Our plants move heavy flat panels from conveyors into racks, two shifts a day. Lifting by hand has stopped, and hoists are too slow. We need a six-axis industrial robot arm on its own floor pedestal, complete with a gripper for the panels. We run and repair the machines ourselves. Our fitters must therefore be able to change any motor on site without taking the arm apart, and to change the gear oil through ports.

Racks stand all round the robot, so there may be no sector that it cannot face. Panels of different widths follow each other, and the gripper must suit them without a tool change. If power or air fails, the arm must stand still and the panel must stay held. The control cabinet is bought separately. Other tools will be fitted later.

| Need | Target or limit |
|---|---|
| Load on the tool face, gripper included | 210 kg, centred up to 200 mm ahead of the face and 200 mm off its axis |
| Reach, first axis to wrist centre | 2,700 mm |
| Slewing | full circle |
| Speed | first three axes at least 100°/s, wrist axes at least 150°/s |
| Repeatability | ±0.1 mm |
| Panels | 450 to 800 mm wide, 5 to 40 mm thick, up to 80 kg, carried level |
| Tool face | ISO 9409-1-125-6-M10 |
| Surroundings | 5 to 45 °C; arm and its motors IP65 |
| Stand on the floor | within 1.45 × 1.45 m, leads apart |
| Mass, complete | at most 1,800 kg |
| Supply | 400 V three-phase through the cabinet, 24 V, air at 6 bar |
| Volume | 1,500 a year |
| Production cost without cabinet | about €40,000 |

The designer's answer:

**What 210 kg does to each axis**

The load weighs 2.06 kN. Its centre lies 200 mm off the tool axis, so A6 holds 0.41 kN m. I put the tool face 215 mm from the wrist centre. The load then acts at √(415² + 200²) = 461 mm, which gives A5 and A4 0.95 kN m each.

For the reach I take 350 mm from A1 to A2, 1,155 mm of link arm and 1,200 mm of forearm. With A4 41 mm below A3 this makes 2,706 mm in a straight line. The link's travel ends 5° above level, which leaves 2,701 mm. A link arm of 1,150 mm would fall 4 mm short. A3 then sees 2.06 × 1.66 = 3.4 kN m from the load. With an estimated 80 kg of wrist and the forearm's own weight it comes to about 4.5 kN m. At A2, with the arm stretched out, the sum is about 10.6 kN m.

Repeatability and shock loads call for stiff gearing with little play. I buy cycloidal reducers with preloaded main bearings, so that each reducer is also the joint's bearing. From A1 to A6 they are rated 4.0, 6.4, 4.9, 1.4, 1.2 and 0.7 kN m. By these estimates every axis except A2 holds its static load, but A3 has only 8% in hand, too little to rely on until the parts are weighed.

**Taking the weight off the shoulder**

A reducer for 10.6 kN m would be larger, dearer and heavier, and its motor would hold the weight all day. A counterbalance is better. A coil spring that pulls 26 kN upright and 36 kN stretched out, over 225 mm, has to store about 15 kJ. That is more than 50 kg of spring wire. A cylinder with two 0.95 l gas accumulators does the same in less room.

With a 60 mm bore and a 36 mm rod, the ring area is 1,810 mm². At 200 bar it pulls 36 kN on a lever of 194 mm, which is 7.0 kN m. Stretched out, A2 keeps 10.6 − 7.0 = 3.6 kN m. A filling of 265 bar would leave it little over 1 kN m there, but the hardest places are elsewhere. With the link leaning fully back and the forearm reaching forward, the weights nearly cancel and the cylinder pushes the arm forward. With the link fully forward, the forearm folded up and no load, the weights come to only about 3 kN m, and the cylinder lifts. With the link about 45° forward and the full load held back over the column, load and arm balance about A2, and the cylinder acts alone. At 45 °C the gas pulls 9% harder, and 265 bar would make the three about 6.5, 7 and 7.2 kN m, all over the 6.4 rating. With 200 bar they are about 4.9, 4.6 and 5.4.

At 45 °C the 200 bar become 200 × 318/293 = 217 bar. A fast stroke from 145 bar upright gives 145 × 1.38^1.75, about 255 (nitrogen this dense exceeds the usual exponent of 1.4), and 277 at 45 °C; the fuller cylinder would reach about 340 even at 20 °C. I rate the cylinder for the accumulators' 330 and fit a bursting disc that opens there. The barrel, 76.2 mm outside, then carries a hoop stress of 141 MPa in S355. Without gas, A2's brake must hold 10,600/267 = 40 N m, so the main motors have brakes of 50 N m. A1 and A3 share that motor. If power fails or a stop button is pressed at full speed, the brakes can put 50 × 257 = 12.9 kN m on A1's reducer and 12.6 on A3's, whose peaks are 9 and 12. Both are overloaded, so before release A1 needs a brake of at most 35 N m and A3 one of at most 47, of which its load takes 18. Whether the reducers bear such rare stops is then to be tested.

**One-sided link, iron or aluminium**

A forked link would need a second bearing at each joint, in line with the first. I use one closed hollow arm on the robot's right, bowed outward, with the A2 and A3 motors on the left and the harness inside. The closed section also takes the twist from the offset load.

The cost aim decides its metal. Ductile iron and aluminium have about the same stiffness for their weight. In the same outline, the 14 mm iron wall would have to be about 34 mm in aluminium, which saves almost no mass and costs more. So base, column, link arm and wrist body are sand-cast ductile iron. The forearm is different. Screws and bearing seats set much of its thickness, and it loads both A2 and A3. It is A356-T6, as is the swing frame in front of it.

Patterns and cores pay at 1,500 a year, while welded housings would cost hours each. The castings carry 3 mm for milling, and the link arm's two reducer faces are milled in one set-up.

**Wrist motors behind the elbow**

Each wrist motor weighs 11 kg. Three at the wrist would add 33 × 9.81 × 1.2 = 0.39 kN m to A3, which has only 0.4 kN m in hand. They sit behind the elbow instead and drive through three nested shafts. A 12.7 mm shaft a metre long would whirl at about 1,500 rpm, but the innermost turns at 2,960. Sealed steady bearings tie the three together and raise the whirling speed to an estimated 7,700 rpm, still to be tested.

Small first pinions keep the pitch lines at about 15 m/s, so the gears can run in an oil bath. Ground mitre gears turn the corners in the wrist. Shafts are turned from 42CrMo4 and ground; gears are hobbed from 16MnCr5 and case-hardened.

Motor speeds follow from the ratios. A1 needs 123/6 × 257 = 5,270 rpm of the main motor's 5,300. A5 needs 6,520 of the wrist motor's 7,000. At standstill, 30 N m × 267 gives A2 8.0 kN m before losses. A1 carries no weight; its 9 kN m peak moves some 3,200 kg m² and reaches full speed in about 0.8 s.

**More than a full turn, with cables**

A fixed stop has width, so it would leave a dead sector. I let a lug under the rotating ring push a loose pawl over with it, and A1 gets ±185°. Slip rings for six motors and their signals would cost more than a conduit through the hollow A1 reducer. A free loop of 1.3 m takes 185° at 142° per metre, and torsion cable stands 180. Beyond A1 the conduit is clamped on both sides of A2 and A3 and crosses each near its axis. A separate hose outside the arm feeds the gripper.

**Toes under the panel, clamps above**

Suction cups let go when the air fails. I carry the panel on two toes and clamp its edges from above. A right- and left-hand ball screw moves both sides together, so one motor sets the width. The toe tips open to 922 mm, to pass over an 800 mm panel, and the hangers close to 424 mm. The clamps open to 51 mm.

Two 50 mm air cylinders press with 1,060 N each. With rubber on four faces this holds 4 × 1,060 × 0.6 = 2,540 N sideways, or 32 m/s² on 80 kg. Full slewing at 2.7 m takes 12.4 of these, and a hard stop by A1's present 50 N m brake adds 12.9/3.2 × 2.7 = 10.9 at right angles. Together they make √(12.4² + 10.9²) = 16.5. Drawn in to 1.55 m, the arm with its panel, rotor and gears has only an estimated 1,200 kg m². The same stop then gives 12.9/1.2 × 1.55 = 16.7 and slewing 7.1, together about 18. Cylinders of 40 mm would hold only 20, too little margin for a friction grip. A check valve in each cylinder's own port keeps it shut without air. An open jaw weighs only about 2.5 N, and the drag of the piston's seals has to hold it up; that is to be tested too. The beam is an extrusion, because one die gives channel, roof and rail lips together; most other pieces are milled or laser-cut aluminium.

**Standing on the floor**

At the A2 drive's 16 kN m peak, with the counterbalance's 7, I allow 30 kN m of tilting moment. Anchors 1,206 mm apart each way keep the diagonal pull to 30/1.71 = 17.6 kN before any weight is counted. The pedestal is welded from S235 plate. Its top is faced and drilled after welding, since the welds would pull finished seats out of line.

**Building and repairing it**

Column, A1 reducer, stop lug and base go together first and are bolted to the pedestal. Then come the A1 and A2 drives, the link arm with the harness already clamped inside it, the forearm built on a bench, the wrist piece by piece, the counterbalance, the remaining cables and the gripper. Every motor unscrews from outside. Its brake leaves with it, so the arm must be secured first, on A2 also against the counterbalance, which can lift it. A2 and A3 need bolt-on locks for this, A2's to hold both ways; the wrist is left hanging.

**Check against the brief**

- Load: not shown yet on A3, at 4.5 of 4.9 kN m. If weighing the parts brings it over, A3 needs a larger reducer. With the 200 bar filling, the full load held back over the column gives A2 about 5.4 of 6.4 kN m at 45 °C. The other axes are inside their ratings. All this rests on estimated masses. Reducer life and tilting load are to be tested, as are hard stops once A1 and A3 have their smaller brakes.
- Reach: met, 2,701 mm. Slewing: met, ±185°.
- Speed: met by the drive ratios; the slowest are 112°/s on A3 and 172°/s on A5.
- Repeatability: to be tested.
- Panels: width and thickness met, 424 to 922 mm and 1 to 51 mm. Weight met: 80 kg and about 37 kg of gripper make 117 of 210. Level met in the drawn pose, with A5 at 104 of its 125°. Grip on wet panels is to be tested.
- Holding without power or air: spring brakes and check valves are fitted; to be tested.
- Tool face: met, six M10 on a 125 mm circle. Supply: met, with 400 V motors, 24 V brakes and valves, and cylinders for 6 bar.
- IP65: to be tested on the arm. The gripper is open and does not have it.
- Temperature: pressure met, 217 of 330 bar with the arm at rest and about 277 in a fast stroke. Fast strokes heat the gas; they and the rest are to be tested.
- Stand: met, 1,294 mm square over the feet. Mass: met by estimate, 1,612 kg.
- Repair: met for oil, and for the motors of A1 and the wrist. Missed for those of A2 and A3, which can't be changed safely without locks. The gear case behind the elbow has no drain of its own, and empties through its level plug with the forearm pointing up. Renewing the stop lug after a crash means lifting the column off the base, and the forearm's motor plate comes off only after the wrist.
- Cost: not costed; it must be set against the €40,000 before release. Iron castings, a conduit instead of slip rings and one spacing motor serve it.

Two weak spots remain. The tool hose hangs free round the wrist, so A3 to A6 must be kept inside narrower limits with this gripper. These aren't in the model yet and have to be worked out first. The mouths of holes in the large castings need deburring by hand.

**The locks come before release**

The model that follows doesn't have the locks for A2 and A3 yet, and they hold up its release. Still to be worked out are the pose in which they go on, where they grip the castings, and their strength: up to 10.6 kN m on A2 if the gas is lost, and 4.5 on A3.

design.py (build123d, millimetres) builds the pieces and their assembly, and ends with product, the parts list, where each made piece names the folder of its shop programs. Its other words: bodies: what moves as one, the first standing still; joins: how the copies of a body hold; joints: a tree, each at 0 in the pose drawn; stops: copies that meet at the end of a range; loops: pins that close a linkage; couples: gears, screws, belts and cables; cables: drawn only; order: each copy with the way it comes from, and how far; show: about six seconds of the product at work; stands: false if it is held, hung or bolted down; mounted: what a wall, door or bench holds; yearly: how many are made in a year; spec: the ratings, loads, sizes and flows of such a product; drives: what moves each axis; tools: tool points with their payload; tolerances: datums, sizes and fits that matter, by piece. Part 1 of 7:

FILE: design.py
"""Six-axis heavy-payload robot, 210 kg at 2700 mm, on a welded pedestal, with a beam gripper."""

import functools
import math
from bisect import bisect
from collections import namedtuple
from itertools import accumulate

from build123d import *


# A seat is a round machined floor on `plane`, cleared to `rise` above it; what lies inside `core` is left as cast.
Seat = namedtuple("Seat", "name plane d rise core fit", defaults=(0, False))
# A flat is the same, square.
Flat = namedtuple("Flat", "name plane width height rise")
# Holes go in from `plane`. tap: depth of thread, if d is a thread's; end: "point", "flat" or "reamed".
Holes = namedtuple("Holes", "name plane points d depth tap end pitch", defaults=(0, "point", 0))
# A mouth is the lead-in of a milled bore that a seal is pushed into.
Mouth = namedtuple("Mouth", "name plane d depth angle")
# A groove for a circlip, in a milled bore, rises from `plane`.
Groove = namedtuple("Groove", "name plane d width")
# A turned piece: steps (diameter, from, to) outside and inside, and grooves in the same form; ramps (where, length) are lead-ins for seals.
Turned = namedtuple("Turned", "outer inner grooves inner_grooves ramps inner_ramps", defaults=((),) * 5)
Gear = namedtuple("Gear", "module teeth start end")
Key = namedtuple("Key", "width height length seat")
Motor = namedtuple("Motor", "size length pilot circle screw shoulder shaft tip key")
Reducer = namedtuple("Reducer", "d flange body case length spigot carrier face pilot race bore way cranks")


def facing(origin, way):
    """The plane at origin that looks along way. Its x is the link's X, or the link's Y if it looks along X."""
    way = Vector(way).normalized()
    x = Vector(0, 1, 0) if abs(way.X) > 0.95 else Vector(1, 0, 0)
    return Plane(origin, x - way * x.dot(way), way)


def polar(radius, angle):
    return (radius * math.cos(math.radians(angle)), radius * math.sin(math.radians(angle)))


def circle_of(d, count, start=0):
    return [polar(d / 2, start + 360 * k / count) for k in range(count)]


def corners(x, y, about=(0, 0)):
    return [(about[0] + i * x, about[1] + j * y) for i, j in ((1, 1), (-1, 1), (-1, -1), (1, -1))]


def oblong(width, height, radius=0, about=(0, 0)):
    return [(*p, radius) if radius else p for p in corners(width / 2, height / 2, about)]


def tangent_to(radius, angle, y, sense, centre=(0, 0)):
    """A plane on a circle about a Y axis that looks along the circle."""
    (x, z), (u, w) = polar(radius, angle), polar(sense, angle + 90)
    return facing((centre[0] + x, y, centre[1] + z), (u, 0, w))


UP, DOWN, LEFT, RIGHT, AHEAD, BACK = (0, 0, 1), (0, 0, -1), (0, 1, 0), (0, -1, 0), (1, 0, 0), (-1, 0, 0)
CENTRE = [(0, 0)]

# ---------------------------------------------------------------- axes and pose
A2_OUT, A2_UP, LINK, A4_DROP, FOREARM, FLANGE = 350, 675, 1155, 41, 1200, 215
BASE_HEADING = -153
POSE = {"A1": -72, "A2": -110, "A3": 96, "A4": 0, "A5": 104, "A6": 9}
RANGE = {"A1": (-185, 185), "A2": (-140, -5), "A3": (-120, 155), "A4": (-350, 350), "A5": (-125, 125), "A6": (-350, 350)}

# ---------------------------------------------------------------- workshop sizes
STOCK = 3  # machining allowance on castings
LEAD_IN = 0.5
RAMP, MOUTH = 20, 30  # degrees, of the lead-ins for seals
PLAY = 0.04  # off a pilot or a sliding shaft
GRIP, SMALL_GRIP = 0.03, 0.02  # on a pressed shaft, and on a pin under 6 mm
DIAMOND_PLAY, PIN_POSITION = 0.02, 0.1  # off the head of a diamond pin, and the zone of position of its hole
TIGHT = 0.01  # on a ground or bored seat for a bearing ring or a keyed hub: m5 outside, M6 inside
MILLED = 0.06  # on a seat over 100, which the end mill circles, for a pilot that is bought
FLAT_GASKET, SQUEEZED = 1, 0.85
CARBIDE_POINT, TWIST_POINT = 140, 118  # drills on the machines, and in jigs
CORNER = 10  # left by the end mill in a flat
BACKLASH, MITRE_BACKLASH = 0.06, 0.02  # of a module, on each wheel
SPLINE_PLAY = 0.02  # on the flanks of a spline that slides; the wheels are driven on without any
PITCH = {3: 0.5, 4: 0.7, 5: 0.8, 6: 1, 8: 1.25, 10: 1.5, 12: 1.75, 16: 2, 20: 2.5, 24: 3}
CAP_HEAD = {3: (5.5, 2.5), 4: (7, 3), 5: (8.5, 4), 6: (10, 5), 8: (13, 6), 10: (16, 8), 12: (18, 10), 16: (24, 14)}  # ISO 4762: head, key
CIRCLIP = {10: (9.6, 1), 12: (11.5, 1), 25: (23.9, 1.2), 45: (42.5, 1.75)}  # DIN 471: groove, thickness
BORE_CIRCLIP = (23, 19.5, 1)  # without lugs, in the DIN 472 groove of a 22 bore: groove, opening, thickness
KEYS = {12: Key(4, 4, 12, 2.5), 25: Key(8, 7, 20, 4)}  # DIN 6885: the loose key of each shaft
SHIM = 0.5  # DIN 988; chosen at assembly to set the mesh
BONDED_SEAL = 1.5
WASHER = 1.6  # ISO 7089 and ISO 7093, M6
KEY_RISE = {4: 1.5, 6: 2.5, 8: 3}  # DIN 6885: a key's width, and its height over the shaft


def spot_face(holes, d, depth=STOCK + 1):
    """The flat seat round holes in a cast face."""
    return Holes(f"seat of {holes.name}", holes.plane.offset(depth), holes.points, d, depth, end="flat")


# ---------------------------------------------------------------- zeroing
# With the link arm upright and the rest straight ahead, each cartridge's pin stands over a V-notch on the other link of its axis. The probe pushes it in.
GAUGE_REACH, GAUGE_GAP, NOTCH_DEPTH = 22, 1.5, 1.5
NOTCH_PIN = Turned([(8 + GRIP, -8, 0)])
NOTCH_VEE = [(0, -NOTCH_DEPTH), (2 * NOTCH_DEPTH, NOTCH_DEPTH), (-2 * NOTCH_DEPTH, NOTCH_DEPTH)]
HOLDER, HOLDER_REACH = 15.875, {"A4": 59, "A6": 34.5}  # its bar, and from the middle of its foot to the cartridge
HOLDER_ENDS = {axis: (-20, reach + 7) for axis, reach in HOLDER_REACH.items()}
HOLDER_SCREWS = Holes("screws", Plane.XY.offset(HOLDER), circle_of(11, 2), 5.5, HOLDER + 1)
HOLDER_DOWELS = Holes("dowels", HOLDER_SCREWS.plane, circle_of(30, 2), 4, HOLDER + 2, end="reamed")


def gauge_hole(plane, wall):
    return Holes("zeroing cartridge", plane, CENTRE, 8, wall + 2, 11)


def notch_hole(gauge, shift=(0, 0, 0)):
    """Under the cartridge whose seat is that plane; shift: where the cartridge's link has its zero."""
    return Holes("reference notch", Plane(gauge.origin + shift, gauge.x_dir, gauge.z_dir).offset(-GAUGE_REACH - GAUGE_GAP), CENTRE, 8, 8, end="reamed")


HOLDER_GAUGE = {axis: gauge_hole(facing((reach, 0, HOLDER), UP), HOLDER) for axis, reach in HOLDER_REACH.items()}

# ---------------------------------------------------------------- motors and reducers, bought
MAIN_MOTOR = Motor(size=190, length=235, pilot=130, circle=215, screw=12, shoulder=7, shaft=28, tip=57.5, key=8)
WRIST_MOTOR = Motor(size=126, length=240, pilot=110, circle=145, screw=8, shoulder=7, shaft=19, tip=43.5, key=6)
BEAM_MOTOR = Motor(size=126, length=205, pilot=110, circle=145, screw=8, shoulder=16, shaft=19, tip=36, key=6)
MOTOR_FLANGE, MOTOR_PILOT = 10, 6
MOTOR_MOUTH = (MAIN_MOTOR.pilot + MILLED, 1.8, RAMP)  # ISO 3601-2: the lead-in for a main motor's O-ring
REDUCER = {
    "A1": Reducer(d=420, flange=80, body=420, case=80, length=120, spigot=366, carrier=310, face=360, pilot=160, race=18, bore=124, way=100, cranks=230),
    "A2": Reducer(d=360, flange=28, body=310, case=110, length=120, spigot=310, carrier=260, face=260, pilot=100, race=15, bore=50, way=0, cranks=176),
    "A3": Reducer(d=320, flange=45, body=276, case=100, length=110, spigot=276, carrier=230, face=230, pilot=100, race=14, bore=35, way=0, cranks=152),
    "A4": Reducer(d=240, flange=78, body=240, case=78, length=110, spigot=206, carrier=180, face=204, pilot=96, race=9, bore=56, way=50, cranks=126),
    "A5": Reducer(d=210, flange=20, body=182, case=63, length=69, spigot=0, carrier=156, face=156, pilot=76, race=8, bore=36, way=46, cranks=120),
    "A6": Reducer(d=180, flange=40, body=180, case=40, length=52, spigot=150, carrier=126, face=146, pilot=50, race=8, bore=20, way=0, cranks=84),
}
SPIGOT, SEAT_DEPTH = 4, 4.5
CASE_RING, CARRIER_RING, RING_GROOVE = {axis: (r.spigot or r.body) + 1 for axis, r in REDUCER.items()}, 138, 1.5  # O-rings of 2: their bores, and their grooves' depth
RATIO = {"A1": 57.7, "A2": 267, "A3": 252, "A4": 63, "A5": 77, "A6": 81}  # of the reducers alone

# ---------------------------------------------------------------- pedestal
PEDESTAL, PEDESTAL_HIGH, PEDESTAL_TOP, PEDESTAL_WALL = 1110, 420, 31.75, 19.05
PEDESTAL_FACED = 2  # the seats of the base are milled so deep after welding
WALL_HIGH = PEDESTAL_HIGH + PEDESTAL_FACED - PEDESTAL_TOP - PEDESTAL_WALL
WALL_FLARE, SIDE_INSET, ARCH_FOOT, ARCH_HEAD, ARCH_HIGH = 75, 60, 430, 345, 195
FOOT, FOOT_AT, ANCHOR_AT, ANCHOR_HOLE = 220, 537, 66, 30

# ---------------------------------------------------------------- base: z = 0 on the pedestal, the tower at the back
BASE, BASE_ROUND, BASE_FOOT, BASE_RELIEF, FOOT_FROM, BASE_HIGH, BASE_DECK = 830, 925, 28, 12, 225, 228, 198
BASE_SHELL = [(20, [(366, 150), (305, 222), (185, 380)]), (172, [(282, 92), (226, 186), (104, 354)]), (196, [(252, 82), (208, 172), (94, 330)]), (212, [(196, 70), (160, 140), (76, 215)])]
BASE_ROOM = [(-6, [(354, 147), (290, 215), (186, 358)]), (164, [(259, 82), (204, 172), (95, 328)]), (195, [(185, 66), (150, 130), (70, 200)])]
BASE_WINDOW = [(-72, 92, 14), (58, 92, 14), (82, 168, 14), (-66, 168, 14)]
WINDOW_AT, WINDOW_LOOKS = (188, 280), 37
TOWER_BACK, TOWER_FRONT, TOWER_HALF, TOWER_HIGH, TOWER_DRAFT = -385, -170, 80, 312, 3
PAWL_AT, PAWL_LONG, PAWL_WIDE, PAWL_HIGH, PAWL_MIDDLE, PAWL_PIN, LUG_SWEEP = -330, 127, 38.1, 83.5, (48, 0), 16, 590
PAWL_BORE = Holes("pin", Plane.XY.offset(PAWL_HIGH), CENTRE, PAWL_PIN + 0.1, PAWL_HIGH + 2, end="reamed")
PAWL_SWING, PAWL_EDGE, PAWL_FINGER, PAWL_ARCH, OVERRUN = 35, 11, 78, 43, 5
# The lug's nose passes through an arch under the pawl, and meets one of the two faces of the finger beyond it squarely.
PAWL_FACES = [Flat("arch", Plane((PAWL_FINGER - 14 * x, -14 * y, PAWL_ARCH), (-y, x, 0), DOWN), 170, 28, PAWL_ARCH) for x, y in (polar(1, side * (90 - PAWL_SWING - OVERRUN)) for side in (1, -1))]
PAWL_FACES += [Flat("arch", facing((42, 0, PAWL_ARCH), DOWN), 44, 70, PAWL_ARCH)]
BUFFER, BUFFER_LONG = 40, 30
A1_BUFFERS = [Holes("buffer stud", facing((PAWL_AT + 72 * x, 72 * y, 291), (abs(y), -side * x, 0)).offset(-PAWL_WIDE / 2 - BUFFER_LONG), CENTRE, 8, 19, 15)
              for side in (1, -1) for x, y in [polar(1, side * PAWL_SWING)]]
PAWL_POCKET = [(-351, -22, 6), (-334, -24), (-308, -72), (-262, -104), (-262, 104), (-308, 72), (-334, 24), (-351, 22, 6)]
TOWER_EARS = [(z, [(x, side * y * wide, 6) for side in (1, -1) for x, y in ((-362, 66), (-292, 120), (-268, 86))[::side]]) for z, wide in ((130, 0.55), (240, 1), (TOWER_HIGH + STOCK, 1))]
LID_OUTLINE, LID_THICK = [(-368, -63, 20), (-222, -63, 8), (-222, 63, 8), (-368, 63, 20)], 6.35
BASE_BOLTS = [polar(425, 45 + 90 * k + side * 6) for k in range(4) for side in (-1, 1)]
BASE_PINS, PIN_HEAD, PIN_SHANK, SOLE_AT = circle_of(880, 2, 45), 20, 12, 315  # DIN 6321: one round pin and one with flats
PANEL = Plane((TOWER_BACK + 140 * math.tan(math.radians(TOWER_DRAFT)), 0, BASE_RELIEF + 140), LEFT, (-1, 0, math.tan(math.radians(TOWER_DRAFT))))
PANEL_SIZE, PANEL_MOUTH, PANEL_THICK, GASKET = (100, 220), (86, 186), 6.35, 2
MOTOR_SOCKET_AT, DATA_SOCKET_AT, TOOL_SOCKET_AT, EARTH_AT, SOCKET_CUT, SOCKET_PITCH = (0, -26), (-32, 66), (32, 66), (0, 88), (35, 112), (16, 65)  # size 24 B
# The base is open, so each socket is closed behind: the round ones are potted, and the motor socket has a hood with a seal for each lead
SUPPLY, MAIN_LEAD, WRIST_LEAD, SIGNAL_LEAD, DATA_CABLE, TOOL_LEAD, EARTH_LEAD, CHAIN, AIR_TUBE, THIN_LEAD = 25, 12, 10, 6.5, 9, 14, 5.5, 13, 6, 4
POWER_LEAD = {axis: MAIN_LEAD if axis < "A4" else WRIST_LEAD for axis in REDUCER}
SOCKET_PINS, SOCKET_HOOD, SOCKET_SEALS, ROUND_PINS, ROUND_POTTING, ROUND_MOUTH, ROUND_PLUG = -12, -28, -40, -9, -22, 22, 76  # from the plate's face
LEAD_SEALS = {"A1": (7.5, 40), "A2": (-7.5, 40), "A3": (7.5, 8), "A4": (-7.5, 8), "A5": (-7.5, 24), "A6": (7.5, 24)}
PANEL_HOLES = [(6.6, corners(38, 101))]
PANEL_THREADS = [Holes(name, Plane.XY.offset(PANEL_THICK), points, d, 12, 9, pitch=pitch) for name, points, d, pitch in
                 (("socket screws", corners(*SOCKET_PITCH, MOTOR_SOCKET_AT), 4, 0), ("round sockets", [DATA_SOCKET_AT, TOOL_SOCKET_AT], 20, 1), ("earth lug", [EARTH_AT], 6, 0))]
BASE_TOP = facing((0, 0, BASE_HIGH), UP)
BASE_FEET = [Flat("foot", facing((x, y, 0), DOWN), 200, 200, STOCK + 1) for x, y in corners(SOLE_AT, SOLE_AT)]
BASE_SEATS = [Flat("tower top", facing((-325, 0, TOWER_HIGH), UP), 130, 250, STOCK + 1), Seat("A1 carrier face", BASE_TOP, 420, STOCK + 1, 140),
              Seat("A1 pilot", BASE_TOP.offset(-SEAT_DEPTH), REDUCER["A1"].pilot + MILLED, SEAT_DEPTH, 140, True)]
A1_CARRIER_BOLTS = Holes("A1 carrier screws", facing((0, 0, BASE_DECK), DOWN), circle_of(250, 12, 15), 17.5, 34)
LID_TAPS = Holes("lid screws", facing((0, 0, TOWER_HIGH), UP), [(-352, -44), (-352, 44)], 8, 22, 16)
PANEL_TAPS = Holes("connector plate screws", PANEL, PANEL_HOLES[0][1], 6, 16, 11)
LID_HOLES = [(9, LID_TAPS.points), (PAWL_PIN + 0.3, [(PAWL_AT, 0)])]
BASE_EARTH = [Holes(name, facing((-394, y, BASE_FOOT - 2), UP), CENTRE, d, 20, 17) for name, y, d in (("earth screw", 192, 8), ("earth lug", 160, 6))]  # on bare seats
CONDUIT_CLAMP = (46, 56)  # bore and height
BASE_CLAMP = Holes("conduit clamp", facing((-235, 0, BASE_DECK - 12), DOWN), CENTRE, 8, 19, 15)
BASE_TOP_SEATS = [Holes("bolt seats", facing((0, 0, BASE_FOOT + 22), UP), BASE_BOLTS, 50, 24, end="flat"), Holes("pawl seat", BASE_TOP.offset(STOCK + 1), [(PAWL_AT, 0)], 30, STOCK + 1, end="flat"),
                  *[spot_face(earth, 27) for earth in BASE_EARTH]]
DECK_SEATS = spot_face(A1_CARRIER_BOLTS, 30)
TOOLING_HOLES = Holes("tooling holes", facing((0, 0, BASE_FOOT), UP), corners(110, 400) + corners(400, 130), 8.5, 20)
BASE_HOLES = [Holes("M24 bolts", facing((0, 0, BASE_FOOT), UP), BASE_BOLTS, 25, 32), Holes("locating pins", facing((0, 0, 0), DOWN), [(x, -y) for x, y in BASE_PINS], PIN_HEAD, 32, end="reamed"),
              A1_CARRIER_BOLTS, LID_TAPS, PANEL_TAPS, *A1_BUFFERS, *BASE_EARTH, BASE_CLAMP, Holes("pawl pin", BASE_TOP, [(PAWL_AT, 0)], PAWL_PIN, 32, end="reamed")]

# ---------------------------------------------------------------- column: on A1, z as for the base, X toward the arm
COLUMN_FOOT = BASE_HIGH + REDUCER["A1"].length
GEAR_ROOM, COLUMN_DECK, COLUMN_WALL = 396, 426, 18
TUBE_SEAL = (95, 120, 12)
A1_PINION, A1_WHEEL = Gear(2.5, 22, 27, 51), Gear(2.5, 98, -43, -21)
A1_MOTOR_OFF, A1_MOTOR_ANGLE = A1_PINION.module * (A1_PINION.teeth + A1_WHEEL.teeth) / 2, 140
COLUMN_ROWS = [(-519, -122, -52, 524, 678, 4), (-390, -120, -38, 478, 672, 4), (-300, -116, 0, 422, 668, 4), (-210, -112, 75, 384, 678, 4.5), (-110, -98, 145, 366, 698, 5),
               (-10, -66, 176, 360, 726, 4.5), (90, 2, 180, 358, 780, 4), (200, 4, 168, 360, 852, 4.5), (280, 4, 150, 392, 896, 4.5), (578, 4, 136, 434, 908, 4.5)]
COLUMN_CORE = COLUMN_ROWS[1:-1] + [(x, 4, 136, *z, 4.5) for x, *z in ((350, 434, 908), (440, 456, 886), (510, 512, 830), (556, 598, 744))]
COLUMN_ENDS = dict(start=(72, "y"), end=(228, "y"))
FOOT_OUTLINE = [(0, COLUMN_FOOT - STOCK), (210, COLUMN_FOOT - STOCK), (210, 398, 30), (180, COLUMN_DECK + STOCK, 20), (0, COLUMN_DECK + STOCK)]
FOOT_RIB = [(105, -125), (292, -30, 24), (292, 50), (105, 50)]  # from the foot to the shoulder
OUTRIGGER_PAD = [(-440, 530), (-424, 462, 16), (-384, 466, 30), (-352, 416, 20), (-318, 440, 14), (-312, 500, 30), (-350, 530)]
PIVOT, BALANCER_Y, PIVOT_FACE, PIVOT_PIN = (-447, 603), -190, -160, 50
A2_MOUNT, A2_MOTOR_Y, HARNESS_WINDOW = -15, 12, (4, 506)
A1_PLANE = facing((0, 0, COLUMN_FOOT), DOWN)
A2_PLANE = facing((A2_OUT, A2_MOUNT, A2_UP), RIGHT)
A1_MOTOR_PLANE = Plane((*polar(A1_MOTOR_OFF, A1_MOTOR_ANGLE), COLUMN_DECK), (*polar(1, A1_MOTOR_ANGLE), 0), UP)
A2_MOTOR_PLANE = facing((A2_OUT, A2_MOTOR_Y, A2_UP), LEFT)
PIVOT_PLANE = facing((PIVOT[0], PIVOT_FACE, PIVOT[1]), RIGHT)
BOX_PLANE = facing((-385, 4, 592), LEFT)
STOP_RADIUS, STOP_Y = 240, -27
A2_STOPS = [tangent_to(STOP_RADIUS, angle, STOP_Y, sense, (A2_OUT, A2_UP)) for angle, sense in ((-95.5, 1), (213, -1))]
COLUMN_FOOT_SEATS = [Seat("A1 case face", A1_PLANE, 440, STOCK + 1, 340), Seat("A1 spigot seat", A1_PLANE.offset(-SEAT_DEPTH), REDUCER["A1"].spigot + MILLED, SEAT_DEPTH, 350, True),
                     Seat("seal seat", facing((0, 0, GEAR_ROOM + 12.5), DOWN), TUBE_SEAL[1], 14, 100, True)]
COLUMN_DECK_SEATS = [Flat("A1 motor face", A1_MOTOR_PLANE, 196, 196, STOCK + 1), Seat("A1 motor pilot", A1_MOTOR_PLANE.offset(-MOTOR_PILOT - 0.5), MAIN_MOTOR.pilot + MILLED, 7, 60, True)]
COLUMN_RIGHT_SEATS = [Seat("pivot face", PIVOT_PLANE, 130, STOCK + 1, 30), Seat("pivot bore", PIVOT_PLANE.offset(-55), PIVOT_PIN, 55, 36, True),
                      Seat("A2 case face", A2_PLANE, 384, STOCK + 1, 280), Seat("A2 spigot seat", A2_PLANE.offset(-SEAT_DEPTH), REDUCER["A2"].spigot + MILLED, SEAT_DEPTH, 290, True),
                      Seat("A2 motor bore", facing((A2_OUT, A2_MOTOR_Y + STOCK + 0.5, A2_UP), RIGHT), MAIN_MOTOR.pilot + MILLED, 25.5, 90, True)]  # in one set-up with the reducer's seat
COLUMN_LEFT_SEATS = [Flat("A2 motor face", A2_MOTOR_PLANE, 196, 196, STOCK + 1), Seat("A2 motor pilot", A2_MOTOR_PLANE.offset(-MOTOR_PILOT - 0.5), MAIN_MOTOR.pilot + MILLED, 7, 90, True)]
A1_MOUTH, A2_MOUTH = Mouth("mouth of the A1 motor pilot", A1_MOTOR_PLANE, *MOTOR_MOUTH), Mouth("mouth of the A2 motor pilot", A2_MOTOR_PLANE, *MOTOR_MOUTH)
A1_CASE_TAPS = Holes("A1 case screws", A1_PLANE, circle_of(394, 20), 12, 31, 24)
A2_CASE_TAPS = Holes("A2 case screws", A2_PLANE, circle_of(336, 16), 12, 32, 25)
MAIN_MOTOR_SCREWS = circle_of(MAIN_MOTOR.circle, 4, 45)
A1_MOTOR_TAPS = Holes("A1 motor screws", A1_MOTOR_PLANE, MAIN_MOTOR_SCREWS, 12, 22, 18)
A2_MOTOR_TAPS = Holes("A2 motor screws", A2_MOTOR_PLANE, MAIN_MOTOR_SCREWS, 12, 20.5, 17.7)
BOX, BOX_WALL, BOX_LID, BOARD, BOARD_LIFT = (150, 110, 42), 3, 4, (124, 90, 1.6), 12
BOARD_SCREWS, BOX_LID_SCREWS = corners(56, 40), corners(70, 50)
GLANDS = [-54 + 18 * k for k in range(7)]
GLAND_HIGH, PLUG_ROW = 28, -30
BOX_TAPS = Holes("box screws", BOX_PLANE, corners(40, 25), 5, 14, 11)
BOX_SEAT = Flat("resolver box seat", BOX_PLANE, 110, 80, STOCK + 1)
# A1 is filled through the deck up to its level plug, half way up the teeth of its gears
COLUMN_PLUGS = [Holes("A1 oil level", facing((31, -202, 387), RIGHT), CENTRE, 16, 35, 16, pitch=1.5), Holes("A2 oil plugs", A2_MOTOR_PLANE, circle_of(236, 2, 90), 16, 32, 29, pitch=1.5)]
A1_FILLER = Holes("A1 oil filler", facing((105, -95, COLUMN_DECK), UP), CENTRE, 16, 34, 16, pitch=1.5)
LIFTING_POINTS = [Holes("eye bolt", facing(at, UP), CENTRE, 20, 40, 32) for at in ((PIVOT[0], -87, 682), (250, 60, 890))]
COLUMN_TOOLING = Holes("tooling holes", A1_PLANE.offset(STOCK), [polar(197, a) for a in (63, 117, 261, 279)], 8.5, 80)
CONDUIT_EYE = (8, -146, 496)
LOOP_CLAMP, SADDLE_CLAMP = (46, 70), (46, 36)  # bore and height
EYE_CLAMP = Holes("loop clamp", Plane((CONDUIT_EYE[0], -108, CONDUIT_EYE[2] - LOOP_CLAMP[1]), RIGHT, UP), CENTRE, 8, 19, 15)  # it holds the harness clear of the eye
HOSE_PORT = Holes("tool socket", facing((-395, -68, 470), BACK), CENTRE, 20, 16, 13, pitch=1)
COLUMN_EARTH = Holes("earth lug", facing(CONDUIT_EYE, RIGHT).offset(20), [(0, -50)], 6, 14, 11)
A2_GAUGE = gauge_hole(Plane(Vector(A2_OUT, 19.5, A2_UP) + Vector(255, 0, 0).rotate(Axis.Y, -125), Vector(AHEAD).rotate(Axis.Y, -125), LEFT), 20)
A2_NOTCH = notch_hole(A2_GAUGE.plane, (-A2_OUT, 0, -A2_UP))
COLUMN_CLAMP = Holes("conduit clamp", Plane((*polar(CONDUIT_CLAMP[1], A1_MOTOR_ANGLE + 180), 446), UP, (*polar(1, A1_MOTOR_ANGLE), 0)), CENTRE, 8, 19, 15)

# ---------------------------------------------------------------- A1 stop lug, under the reducer's case
# The lug carries the greased pawl over with it, so that A1 passes 185 degrees both ways before the pawl lands on a buffer.
# The stop holds the drive's peak torque; after a crash at working speed its buffer, pawl and lug are renewed.
LUG_TOP, LUG_THICK, LUG_NOSE = COLUMN_FOOT - REDUCER["A1"].flange, 20, 288
LUG_HALF = [(LUG_NOSE, 20, 14), (212, 20, 10), (*polar(217, 21), 150), (*polar(213, 41), 6), polar(183, 41), (*polar(195, 20), 170)]
LUG_OUTLINE = LUG_HALF + [(x, -y, *radius) for x, y, *radius in reversed(LUG_HALF)]
LUG_SCREWS = Holes("case screws", facing((0, 0, LUG_TOP), UP), [A1_CASE_TAPS.points[k] for k in range(-2, 3)], 13, LUG_THICK + 1)
LUG_DOWELS = Holes("dowels", LUG_SCREWS.plane, [polar(191, a) for a in (-27, 27)], 10, LUG_THICK + 2, end="reamed")
A1_GAUGE = gauge_hole(facing((228, 0, LUG_TOP), UP), LUG_THICK)
A1_NOTCH = notch_hole(A1_GAUGE.plane)
A1_DRAIN = Holes("oil drain", Plane((*polar(176, 60), 105), UP, (*polar(1, 60), 0)), CENTRE, 16, 40, 15, pitch=1.5)  # in the reducer's carrier
# The seal's track is thinner than the tube's press seat, so that it passes the carrier untouched
TUBE_SEAT, TUBE_END = BASE_HIGH + 66, GEAR_ROOM + 19
CABLE_TUBE = Turned([(106, BASE_HIGH - 8, BASE_HIGH - SPIGOT), (REDUCER["A1"].way + 2 * GRIP, BASE_HIGH - SPIGOT, TUBE_SEAT), (TUBE_SEAL[0], TUBE_SEAT, TUBE_END)],
                    [(86, BASE_HIGH - 8, TUBE_END)], ramps=[(TUBE_END, 6)])
A1_PINION_BLANK = Turned([(44, 0, 27), (60, 27, 51)], [(MAIN_MOTOR.shaft, 0, 51)])

# ---------------------------------------------------------------- link arm: on A2, Z toward A3
LINK_ROWS = [(-204, -292, -70, 204), (100, -310, -92, 203), (250, -332, -135, 174), (450, -352, -168, 144), (650, -362, -184, 131), (800, -358, -190, 131), (1000, -336, -190, 146), (LINK + 166, -312, -188, 166)]
LINK_FULLNESS, LINK_WALL = 4, 14
A2_FACE, A2_WEB, A3_MOUNT = A2_MOUNT - REDUCER["A2"].length, -160, -120
A3_FACE, A3_WEB = A3_MOUNT - REDUCER["A3"].length, -255
HUB_OUTLINE = [(0, 3), (214, 3, 5), (214, 48, 4), (208, 54), (208, 128, 40), (176, STOCK - A2_WEB, 12), (0, STOCK - A2_WEB)]
HUB_ROOM = [(0, 0), (192, 0), (190, 62, 8), (163, 72, 8), (161, -A2_FACE - STOCK, 4), (0, -A2_FACE - STOCK)]
HEAD_OUTLINE = [(0, 185), (160, 185, 5), (160, STOCK - A3_WEB), (0, STOCK - A3_WEB)]
HEAD_ROOM = [(0, 180), (145, 180), (143, -A3_FACE - STOCK, 4), (0, -A3_FACE - STOCK)]
LINK_MOUTH = [(-240, -66), (-158, -62, 20), (-116, 108, 50), (116, 112, 70), (222, -30), (222, -230), (-240, -230)]
LINK_EYE, CRANK, CRANK_BOSS, CRANK_PIN, CRANK_FACE, CRANK_OUTSIDE, FORK = 250, 200, 116, 40, -236, -288, 46
ROD_SLOT = [(-90, -90), (66, -90), (64, 34, 50), (-30, 118), (-90, 118)]
LINK_LUGS = [[(200, -8), (268, -10, 6), (262, 40, 60), (180, 112)], [(-180, 92), (-238, 121, 6), (-160, 250, 230), (20, 274, 40), (76, 190), (-70, 194)]]
RIM_LUG = [polar(196, -63), (*polar(256, -48), 22), polar(196, -35)]
EYE_NOTCH = [(-80, -90), (-46, -152, 16), (-22, -146, 14), (0, -126, 22), (22, -146, 14), (46, -152, 16), (80, -90)]
A2_BUFFERS = [Holes("buffer stud", tangent_to(STOP_RADIUS, angle, STOP_Y, sense), CENTRE, 8, 19, 15) for angle, sense in ((-1.5, -1), (152.5, 1))]
SKIRT_HOLES = [Holes("skirt hole", Plane((x, STOP_Y, z), LEFT, (x, 0, z)), CENTRE, 16, 26) for x, z in (polar(215, -18 - 11 * k) for k in range(8))]
A3_STOP_RADIUS, A3_STOP_Y = 220, -156
LINK_HUB_SEATS = [Seat("A2 carrier face", facing((0, A2_FACE, 0), LEFT), 272, STOCK + 1, 80), Seat("A2 pilot", facing((0, A2_FACE - SEAT_DEPTH, 0), LEFT), REDUCER["A2"].pilot, SEAT_DEPTH, 80, True)]
LINK_HEAD_SEATS = [Seat("A3 carrier face", facing((0, A3_FACE, LINK), LEFT), 242, STOCK + 1, 80), Seat("A3 pilot", facing((0, A3_FACE - SEAT_DEPTH, LINK), LEFT), REDUCER["A3"].pilot, SEAT_DEPTH, 80, True)]
A2_CARRIER_BOLTS = Holes("A2 carrier screws", facing((0, A2_WEB, 0), RIGHT), [polar(r, group + a) for group in (30, 150, 270) for r, a in ((100, -17), (100, 0), (100, 17), (70, -12), (70, 12))], 17.5, 29)
A3_CARRIER_BOLTS = Holes("A3 carrier screws", facing((0, A3_WEB, LINK), RIGHT), circle_of(180, 12, 15), 17.5, 29)
LINK_TOOLING = [Holes("tooling holes", facing((0, face + STOCK, z), LEFT), [polar(r, a) for a in angles], 8.5, 36) for face, z, r, angles in ((A2_FACE, 0, 149, (10, 50, 90, 130)), (A3_FACE, LINK, 132, (80, 100)))]
CRANK_PLANE, CRANK_MOUTH = [facing((-CRANK, y, 0), RIGHT) for y in (CRANK_FACE, CRANK_OUTSIDE)]
CRANK_TAPS = Holes("pin screws", CRANK_PLANE, circle_of(58, 2), 6, 16, 13)
A3_GAUGE = gauge_hole(Plane((0, -206, LINK + 180), UP, RIGHT), 20)
A3_NOTCH = notch_hole(A3_GAUGE.plane, (0, 0, -LINK))
LINK_EARTH = Holes("earth lug", facing((0, A2_WEB - STOCK, 60), RIGHT), CENTRE, 6, 14, 11)
LINK_CLAMPS = [Holes("hose clamp", facing((0, y, z), RIGHT), CENTRE, 8, 18, 15) for y, z in ((-329, 250), (-346, 900))]
HUB_CLAMP = Holes("loop clamp", Plane(Vector(92, A2_WEB - STOCK, 0).rotate(Axis.Y, -75), Vector(AHEAD).rotate(Axis.Y, -75), RIGHT), CENTRE, 8, 18, 15)
# The saddle clamps are closed on the harness, drawn into the link with it, and screwed to its wall from outside
SADDLE_WALL, SADDLE_PAD = 22, facing((0, -364, 590), RIGHT)
SADDLE_SCREWS = [Holes("saddle screws", Plane(origin, UP, RIGHT), points, 9, SADDLE_WALL + 1) for origin, points in ((SADDLE_PAD.origin, [(-60, 0), (60, 0)]), ((0, -347, 950), CENTRE))]

# ---------------------------------------------------------------- forearm: on A3, X toward the wrist
MOTOR_FACE, A6_TAIL, ARM_BACK, ARM_END, ARM_WALL = -198, -193, -178, 763, 15
ARM_ROWS = [(ARM_BACK - STOCK, -126, 156, -213, 155, (5, 2.4), 42), (-90, -122, 146, -211, 163, (4.5, 2.5), 30), (0, -117, 130, -205, 167, (4, 2.6), 10), (140, -115, 120, -190, 145, (3.2, 2.8), -15),
            (250, -114, 116, -177, 115, 2.8, -30), (400, -114, 114, -163, 88, 2.3, -38), (560, -117, 117, -158, 77, 2, -41), (680, -120, 120, -161, 79, 2, -41), (ARM_END + STOCK, -120, 120, -161, 79, 2, -41)]
ARM_PADS = [(-156, 178), (210, 165)]  # x, top
CREASE = [(4, 10, 3), (5, 35, 4), (6, 68, -1)]  # at these rows: degrees under the middle, and height
GEAR_CASE = [(-90, 100, 40), (138, 100, 52), (138, 0, 60), (52, -174, 42), (-52, -174, 42), (-90, -20, 60)]
BULKHEAD, GEAR_CASE_SEAL = (-108, -78), (47, 62, 7)
A3_SEAL, MOTOR_SOCKET = (45, 62, 7), 40  # the socket for the motor passes through the seal
A3_BLOCK = (-10, 45)  # degrees about A3
WRIST_PINION = {"A4": Gear(2, 22, 47, 65), "A5": Gear(2, 22, 31, 47), "A6": Gear(2, 35, 15, 31)}
WRIST_WHEEL = {"A4": Gear(2, 76, -142, -126), "A5": Gear(2, 65, -158, -146), "A6": Gear(2, 48, -175, -163)}
MOTOR_RISE = {"A4": 83, "A5": 44, "A6": -83}
MOTOR_AT = {axis: (side * math.sqrt((WRIST_PINION[axis].teeth + WRIST_WHEEL[axis].teeth) ** 2 - rise**2), rise) for (axis, rise), side in zip(MOTOR_RISE.items(), (-1, 1, 0))}
PLATE_OUTLINE = [(-122, 150, 62), (152, 150, 62), (152, -30, 150), (76, -204, 30), (-66, -204, 24), (-122, -50, 150)]
PLATE_SCREWS = [(-70, 122), (14, 126), (98, 122), (-101, -40), (122, -72), (-82, -120), (96, -125)]
PLATE_PINS = [(-30, 126), (108, -100)]
A3_PLANE = facing((0, A3_MOUNT, 0), RIGHT)
A3_MOTOR_PLANE = facing((0, 80, 0), LEFT)
SHAFT_LINE = facing((0, 0, -A4_DROP), AHEAD)
ARM_REAR = facing((ARM_BACK, 0, 0), BACK)
ARM_RIGHT_SEATS = [Seat("A3 case face", A3_PLANE, 326, 8, 250), Seat("A3 spigot seat", A3_PLANE.offset(-SEAT_DEPTH), REDUCER["A3"].spigot + MILLED, SEAT_DEPTH, 256, True),
                   Seat("seal seat", A3_PLANE.offset(-14), A3_SEAL[1], 10, 38, True), Seat("datum bore", A3_PLANE.offset(-24), 54, 10, 38, True)]
ARM_LEFT_SEATS = [Flat("A3 motor face", A3_MOTOR_PLANE, 194, 194, STOCK + 1), Seat("A3 motor pilot", A3_MOTOR_PLANE.offset(-MOTOR_PILOT - 0.5), MAIN_MOTOR.pilot + MILLED, 7, 90, True),
                  Mouth("mouth of the A3 motor pilot", A3_MOTOR_PLANE, *MOTOR_MOUTH)]
BULKHEAD_FACE = facing((BULKHEAD[0], 0, -A4_DROP), BACK)
ARM_REAR_SEATS = [Flat("motor plate face", facing((ARM_BACK, 15, -18), BACK), 320, 420, STOCK + 1), Seat("bulkhead face", BULKHEAD_FACE, 106, STOCK + 1, 44),
                  Seat("A4 shaft bearing seat", BULKHEAD_FACE.offset(-12), 68 - TIGHT, 12, 44, True), Seat("gear case seal seat", BULKHEAD_FACE.offset(-26), GEAR_CASE_SEAL[1], 14, 44, True)]
RETAINER_TAPS = Holes("bearing retainers", BULKHEAD_FACE, circle_of(81, 3), 6, 14, 11)
A3_PLUG_ANGLE = 101.25  # between two case screws
A3_PLUGS = [Holes("A3 oil plug", Plane((x, A3_MOUNT + 12, z), LEFT, (x, 0, z)), CENTRE, 10, 33, 14, pitch=1) for x, z in circle_of(322, 2, A3_PLUG_ANGLE)]
ARM_FRONT_SEATS = [Seat("wrist face", SHAFT_LINE.offset(ARM_END), 260, STOCK + 1, 130), Seat("wrist pilot", SHAFT_LINE.offset(ARM_END - SEAT_DEPTH), 150, SEAT_DEPTH, 136, True)]
A3_CASE_TAPS = Holes("A3 case screws", A3_PLANE, circle_of(298, 16), 10, 24.6, 22.3)
A3_DOWELS = Holes("A3 case dowels", A3_PLANE, circle_of(298, 2, 56.25), 10, 14, end="reamed")
A3_MOTOR_TAPS = Holes("A3 motor screws", A3_MOTOR_PLANE, MAIN_MOTOR_SCREWS, 12, 22, 18)
PLATE_TAPS = Holes("motor plate screws", ARM_REAR, [(y, -z) for y, z in PLATE_SCREWS], 8, 23, 18)
PLATE_DOWELS = Holes("motor plate dowels", ARM_REAR, [(y, -z) for y, z in PLATE_PINS], 8, 14, end="reamed")
WRIST_TAPS = Holes("wrist screws", SHAFT_LINE.offset(ARM_END), circle_of(174, 12, 15), 10, 28, 24)
WRIST_DOWELS = Holes("wrist dowels", WRIST_TAPS.plane, circle_of(174, 2), 10, 14, end="reamed")
A3_BUFFERS = [Holes("buffer stud", tangent_to(A3_STOP_RADIUS, angle, A3_STOP_Y, sense).offset(-2), CENTRE, 8, 19, 15) for angle, sense in zip(A3_BLOCK, (-1, 1))]
ARM_CLAMPS = [Holes("clamp stud", facing((x, -50, top - 2), UP), CENTRE, 8, 19, 15) for x, top in ARM_PADS]
GUIDE_TAP = Holes("hose guide", facing((742, 0, -A4_DROP), (0, 1, 1)).offset(118), CENTRE, 8, 18, 15)
PLATE_OUTSIDE, PLATE_INSIDE = facing((MOTOR_FACE, 0, -A4_DROP), BACK), facing((ARM_BACK, 0, 0), AHEAD)
WRIST_MOTOR_TAPS = Holes("motor screws", PLATE_OUTSIDE, [(y + u, v - z) for y, z in MOTOR_AT.values() for u, v in circle_of(WRIST_MOTOR.circle, 4, 45)], 8, 16, 13)
PLATE_BORES = [Seat(f"{axis} motor pilot", facing((ARM_BACK + 0.5, y, z - A4_DROP), BACK), WRIST_MOTOR.pilot + MILLED, ARM_BACK - MOTOR_FACE + 0.5, 0, True) for axis, (y, z) in MOTOR_AT.items()]
A6_BEARING = (8, 22, 7)
PLATE_SEATS = [Seat("A6 shaft bearing seat", SHAFT_LINE.offset(A6_TAIL), A6_BEARING[1] - TIGHT, ARM_BACK - A6_TAIL, 0, True), Seat("inner ring relief", SHAFT_LINE.offset(A6_TAIL - 1), 17, 1)]
# This bearing locates the A6 shaft; a circlip keeps it in its seat when the plate is warm
PLATE_GROOVE = Groove("circlip groove", SHAFT_LINE.offset(A6_TAIL + A6_BEARING[2]), BORE_CIRCLIP[0], 1.1)
# The oil goes in at the vent, and stands at the level plug, where the teeth of the largest wheel just dip
PLATE_PLUGS = Holes("level plug and vent", PLATE_OUTSIDE, [(76, 62), (50, -125)], 16, 26, 23, pitch=1.5)
PLATE_HOLES = [Holes("plate screws", PLATE_INSIDE, PLATE_SCREWS, 9, 21), Holes("dowels", PLATE_INSIDE, PLATE_PINS, 8, 21, end="reamed")]

# ---------------------------------------------------------------- nested wrist shafts, measured along the forearm from A3
# Sealed bearings tie the three together along their length: they whirl at 7700 rpm, and the fastest turns 2960. A lip seal closes each end of each tube.
SPLINE = {"A4": (1, 43), "A5": (1, 23), "A6": (0.5, 22)}  # involute splines: module and teeth
A4_BEARINGS, A5_BEARINGS, A5_STEADY, A6_STEADIES = (BULKHEAD[0], 769), (-129.5, 730), 300, (196, 598, 815)
A4_SHAFT = Turned([(45 + TIGHT, -134.5, -92), (GEAR_CASE_SEAL[0], -92, -78), (47.625, -78, 756), (45 + TIGHT, 756, 807), (45, 807, 836)],
                  [(37 - TIGHT, -134.5, -122.5), (32 + PLAY, -122.5, 726), (34, 726, 730), (37 - TIGHT, 730, 742), (37.4, 742, 836)],
                  [(42.5, -132.85, -131), (40.4, -119, -108), (42.5, -96, -94.15), (40.4, 807, 818)], ramps=[(-92, 2.8)])
A5_BORE = 18 + PLAY  # honed before hardening; the steady bearings still float in it afterwards
A5_SHAFT = Turned([(25 + TIGHT, -161.5, -122.5), (25.4, -122.5, A5_STEADY), (25 + TIGHT, A5_STEADY, A5_STEADY + 4), (24.9, A5_STEADY + 4, 726), (25 + TIGHT, 726, 766)], [(A5_BORE, -161.5, 766)],
                  [(23.9, -159.3, -158), (20.4, -146, -135), (23.9, 728.7, 730), (20.4, 743, 754)])
A6_SHAFT = Turned([(8 + TIGHT / 2, A6_TAIL, -186), (12, -186, -163), (12 + TIGHT, -163, -152), (11.9, -152, A6_STEADIES[0]), (12 + TIGHT, A6_STEADIES[0], 200), (12.7, 200, A6_STEADIES[1]),
                   (12 + TIGHT, A6_STEADIES[1], 602), (11.9, 602, 755), (12 + TIGHT, 755, 767), (12, 767, 788)], [], [(9.7, -174, -163), (9.7, 767, 776)])
A5_INPUT = Turned([(25 + TIGHT, 815, 972), (28.575, 972, 1129), (25 + TIGHT, 1129, 1163.5)], [(18 - TIGHT, 815, 819), (13.5, 819, 1163.5)], [(20.4, 837, 848), (23.9, 958.7, 960)])
A6_INPUT = Turned([(12, 792, 814), (12 + TIGHT, 814, 819), (12.7, 819, 1164), (12 + TIGHT, 1164, 1187)], [], [(9.7, 805, 814)])
LONG_SHAFT, INPUT_SHAFT = {"A4": A4_SHAFT, "A5": A5_SHAFT, "A6": A6_SHAFT}, {"A5": A5_INPUT, "A6": A6_INPUT}
SHAFT_SPLINES = {"A4": [(-134.5, -119), (818, 836)], "A5": [(-161.5, -146), (754, 766)], "A6": [(-186, -174), (776, 788)]}
HARDENED = {"A4": (-92, 769), "A5": (-135, 743), "A6": (-163, 767)}  # from seal track to seal track; these are plunge-ground
INPUT_SPLINES = {"A5": [(815, 837)], "A6": [(792, 805)]}  # A5 enters its sleeve 11 before A6
INPUT_KEYS = {"A5": (25, 1152), "A6": (12, 1179)}  # shaft, middle of the key
FLOAT = 3  # between a sleeve and the shoulder of its input shaft; the lengths from gear case to wrist scatter by 1.3 at most
SLEEVE = {axis: Turned([(d, start, end - FLOAT)], [(bore, start, end - FLOAT)]) for axis, d, bore, start, end in (("A5", 30, 21, 743, 848), ("A6", 17, 10, 767, 814))}
TIPS = {gear: (gear.module * (gear.teeth + 2), gear.start, gear.end) for gear in (*WRIST_WHEEL.values(), *WRIST_PINION.values())}
WHEEL_BLANK = {"A4": Turned([TIPS[WRIST_WHEEL["A4"]], (53, -126, -108)], [(64, -142, -131), (41, -131, -108)]), "A5": Turned([TIPS[WRIST_WHEEL["A5"]], (34, -146, -135)], [(21, -158, -135)]),
               "A6": Turned([(16, -185.7, -175), TIPS[WRIST_WHEEL["A6"]]], [(10, -185.7, -163)])}
PINION_SEAT = (WRIST_MOTOR.shaft, 0, 37)
PINION_BLANK = {**{axis: Turned([(38, 0, gear.start), TIPS[gear]], [PINION_SEAT, (26, PINION_SEAT[2], gear.end)]) for axis, gear in WRIST_PINION.items() if axis != "A6"},
                "A6": Turned([(30, 0, 15), TIPS[WRIST_PINION["A6"]], (30, 31, PINION_SEAT[2])], [PINION_SEAT])}

# ---------------------------------------------------------------- wrist: on the wrist centre
A4_MOUNT, WRIST_FLANGE, A5_FACE, WRIST_NOSE, QUILL_SEAT = -354, -220, 48, -57, 14.5
A4_FACE, WRIST_BACK = A4_MOUNT + REDUCER["A4"].length, ARM_END - FOREARM
ADAPTER = Turned([(150 - 3 * PLAY, WRIST_BACK - SPIGOT, WRIST_BACK), (240, WRIST_BACK, A4_MOUNT)],
                 [(52, WRIST_BACK - SPIGOT, WRIST_BACK - 1.5), (62, WRIST_BACK - 1.5, WRIST_BACK + 6), (68 - TIGHT, WRIST_BACK + 6, WRIST_BACK + 18),
                  (196, WRIST_BACK + 18, A4_MOUNT - SEAT_DEPTH), (REDUCER["A4"].spigot, A4_MOUNT - SEAT_DEPTH, A4_MOUNT)])
ADAPTER_BOLTS = Holes("wrist screws", Plane.XY.offset(WRIST_BACK + 18), WRIST_TAPS.points, 11, 19)
A4_CASE_TAPS = Holes("A4 case screws", Plane.XY.offset(A4_MOUNT), circle_of(222, 16, 11.25), 8, 30, 25)
ADAPTER_DOWELS = WRIST_DOWELS._replace(plane=facing((0, 0, WRIST_BACK), DOWN), depth=12)
ADAPTER_PLUGS = [Holes("A4 oil plug", facing((116 * x, 116 * y, -374), (x, y, 0)), CENTRE, 16, 25, 22, pitch=1.5) for x, y in ((0, -1), (1, 0))]
FLANGE_RIM = 160
# Flats on the reducers' cases. The holder of A6 ends 6 behind the tool's face
HOLDER_SEAT = {"A4": Plane((-118, 0, 58), UP, BACK), "A6": Plane((FLANGE_RIM / 2 + GAUGE_GAP + GAUGE_REACH - HOLDER, 0, 20.5), UP, AHEAD)}
HOLDER_TAPS = {axis: Holes("holder screws", seat, HOLDER_SCREWS.points, 5, 12.5, 11) for axis, seat in HOLDER_SEAT.items()}
HOLDER_PINS = {axis: HOLDER_DOWELS._replace(plane=seat, depth=8) for axis, seat in HOLDER_SEAT.items()}
A4_NOTCH = notch_hole(facing((A4_MOUNT + HOLDER_SEAT["A4"].origin.Z + HOLDER_REACH["A4"], HOLDER_SEAT["A4"].origin.X - HOLDER, 0), RIGHT))
NECK_PLUGS = [Holes("A5 oil plug", facing((-180, 0, 54 * way[2]), way), CENTRE, 10, 23, 9, pitch=1) for way in (UP, DOWN)]

WRIST_HEAD = [(0, WRIST_NOSE - STOCK), (46, WRIST_NOSE - STOCK, 8), (62, -26, 60), (86, 6, 20), (87, 20), (93, 23, 3), (93, A5_FACE + STOCK), (0, A5_FACE + STOCK)]
WRIST_ROOM = [(0, -62), (21.5, -62), (21.5, -41), (36, -39, 4), (50, -18, 30), (70, 6, 8), (70, 18, 6), (35, 20), (35, 54), (0, 54)]
NECK_ROWS = [(-226, -67, 67, -67, 67, 2), (-190, -60, 56, -59, 59, 2.3), (-150, -56, 47, -52, 52, 3), (-100, -54, 46, -48, 48, 3.2), (-20, -46, 44, -46, 46, 3)]
NECK_FLANGE = [(0, A4_FACE - STOCK), (101, A4_FACE - STOCK), (95, WRIST_FLANGE + 2, 3), (0, WRIST_FLANGE + 2)]
WRIST_REAR, WRIST_LEFT, WRIST_RIGHT = facing((A4_FACE, 0, 0), BACK), facing((0, A5_FACE, 0), LEFT), facing((0, WRIST_NOSE, 0), RIGHT)
WRIST_REAR_SEATS = [Seat("A4 carrier face", WRIST_REAR, 230, STOCK + 1, 50), Seat("A4 pilot", WRIST_REAR.offset(-QUILL_SEAT), REDUCER["A4"].pilot, QUILL_SEAT, 56, True),
                    Seat("quill bore", WRIST_REAR.offset(-36), 66, 36 - QUILL_SEAT, 56, True)]
WRIST_LEFT_SEATS = [Seat("A5 carrier face", WRIST_LEFT, 200, STOCK + 1, 60), Seat("A5 pilot", WRIST_LEFT.offset(-SEAT_DEPTH), REDUCER["A5"].pilot, SEAT_DEPTH, 66, True)]
WRIST_RIGHT_SEATS = [Seat("nose", WRIST_RIGHT, 100, STOCK + 1, 36), Seat("trunnion bearing seat", WRIST_RIGHT.offset(-12), 52 - TIGHT, 12, 40, True)]
# In two groups, so that a straight driver passes the wrist's head.
A4_CARRIER_BOLTS = Holes("A4 carrier screws", facing((WRIST_FLANGE, 0, 0), AHEAD), [(y, z) for y, z in circle_of(164, 20, 9) if not -20 < y < A5_FACE], 11, 28)
A4_DOWELS = Holes("A4 carrier dowels", WRIST_REAR, circle_of(164, 2, 90), 10, 12, end="reamed")
A5_CARRIER_BOLTS = [polar(REDUCER["A5"].cranks / 2, 40 * k) for k in range(9) if k % 3]
A5_CARRIER_TAPS = Holes("A5 carrier screws", WRIST_LEFT, A5_CARRIER_BOLTS, 10, 34, 24)
A5_DOWELS = Holes("A5 carrier dowels", WRIST_LEFT, circle_of(REDUCER["A5"].cranks, 3), 10, 12, end="reamed")
QUILL_BEARINGS, QUILL_BACK = (-240, -71), A4_FACE + SEAT_DEPTH
QUILL = Turned([(REDUCER["A4"].pilot - 0.5, QUILL_BACK, A4_FACE + QUILL_SEAT), (66 - PLAY, A4_FACE + QUILL_SEAT, -210), (58, -210, -59.5)],
               [(47 - TIGHT, QUILL_BACK, -228), (40, -228, QUILL_BEARINGS[1]), (47 - TIGHT, QUILL_BEARINGS[1], -59.5)])
QUILL_TAPS = Holes("quill screws", WRIST_REAR.offset(-QUILL_SEAT), circle_of(81, 4, 45), 5, 15, 12)
QUILL_HOLES = [Holes("head seats", facing((0, 0, QUILL_BACK), DOWN), QUILL_TAPS.points, 10, 5.5, end="flat"), Holes("screws", facing((0, 0, QUILL_BACK + 5.5), DOWN), QUILL_TAPS.points, 5.5, 5.5)]
Mitre = namedtuple("Mitre", "module teeth face toe back hub bore screw bearing")
LARGE_MITRE, SMALL_MITRE = Mitre(2.5, 24, 10, 36, 59, 40, 25, 41, 28), Mitre(2, 18, 8, 13, 28, 22, 12, 24.3, 0)

# ---------------------------------------------------------------- swing frame: on A5, X toward the flange
TRANSFER, IDLER = Gear(2, 22, 85, 97), Gear(2, 32, 85.5, 96.5)
IDLER_AT = TRANSFER.teeth + IDLER.teeth
CROSS_AT = [(0, 0), (2 * IDLER_AT, 0)]
A6_MOUNT, DRUM, DRUM_INSIDE, DRUM_FACE, CHEEK_INSIDE, CHEEK_FLOOR, CHEEK_FACE = 147, 240, 50, 112, -60, -76, -104
A5_MOUNT = A5_FACE + REDUCER["A5"].length
DRUM_ARM = [(0, -116), (A6_MOUNT + STOCK, -74), (A6_MOUNT + STOCK, 74), (0, 116)]
DRUM_TAPER = [(0, -10), (170, -10), (170, 40), (91, A6_MOUNT), (91, A6_MOUNT + STOCK), (0, A6_MOUNT + STOCK)]
CHEEK_OUTLINE = [(-97, -112, 88), (95, -66, 90), (A6_MOUNT + STOCK, -58), (A6_MOUNT + STOCK, 58), (95, 66, 90), (-97, 112, 88)]
BRIDGE_ROWS = [(78, -80, 74, -20, 20, 4), (100, -84, 80, -54, 54, 4), (122, -88, 86, -80, 80, 4), (A6_MOUNT + STOCK, -90, 90, -91, 91, 2)]
HEAD_CLEARANCE = [(0, CHEEK_INSIDE), (50, CHEEK_INSIDE), (66, -27), (90, 4), (96, 20), (96, DRUM_INSIDE), (0, DRUM_INSIDE)]
MITRE_ROOM = [(0, -46), (22, -46), (22, -14), (8, 4), (0, 4)]  # its roof follows the head's clearance, with a wall of 8
GEAR_POCKET = [(-50, -50, 40), (80, -48, 60), (139, -30, 24), (139, 30, 24), (80, 48, 60), (-50, 50, 40)]
OVAL_OUTLINE, OVAL_RIM, OVAL_HIGH = [(-94, -94, 76), (146, -50, 36), (146, 50, 36), (-94, 94, 76)], 10, 15
OVAL_SCREWS = [(x, side * z) for x, z in ((-72, 39), (0, 66), (66, 56), (124, 41)) for side in (1, -1)]
OVAL_HOLLOW = Flat("hollow", facing((30, 0, 9), DOWN), 170, 76, 9)
OVAL_HOLES = [Holes("head seats", Plane.XY.offset(OVAL_HIGH), OVAL_SCREWS, 11, 8, end="flat"), Holes("screws", Plane.XY.offset(OVAL_HIGH - 8), OVAL_SCREWS, 5.5, 8)]
SWING_FRONT, SWING_LEFT, SWING_RIGHT = facing((A6_MOUNT, 0, 0), AHEAD), facing((0, DRUM_FACE, 0), LEFT), facing((0, CHEEK_FACE, 0), RIGHT)
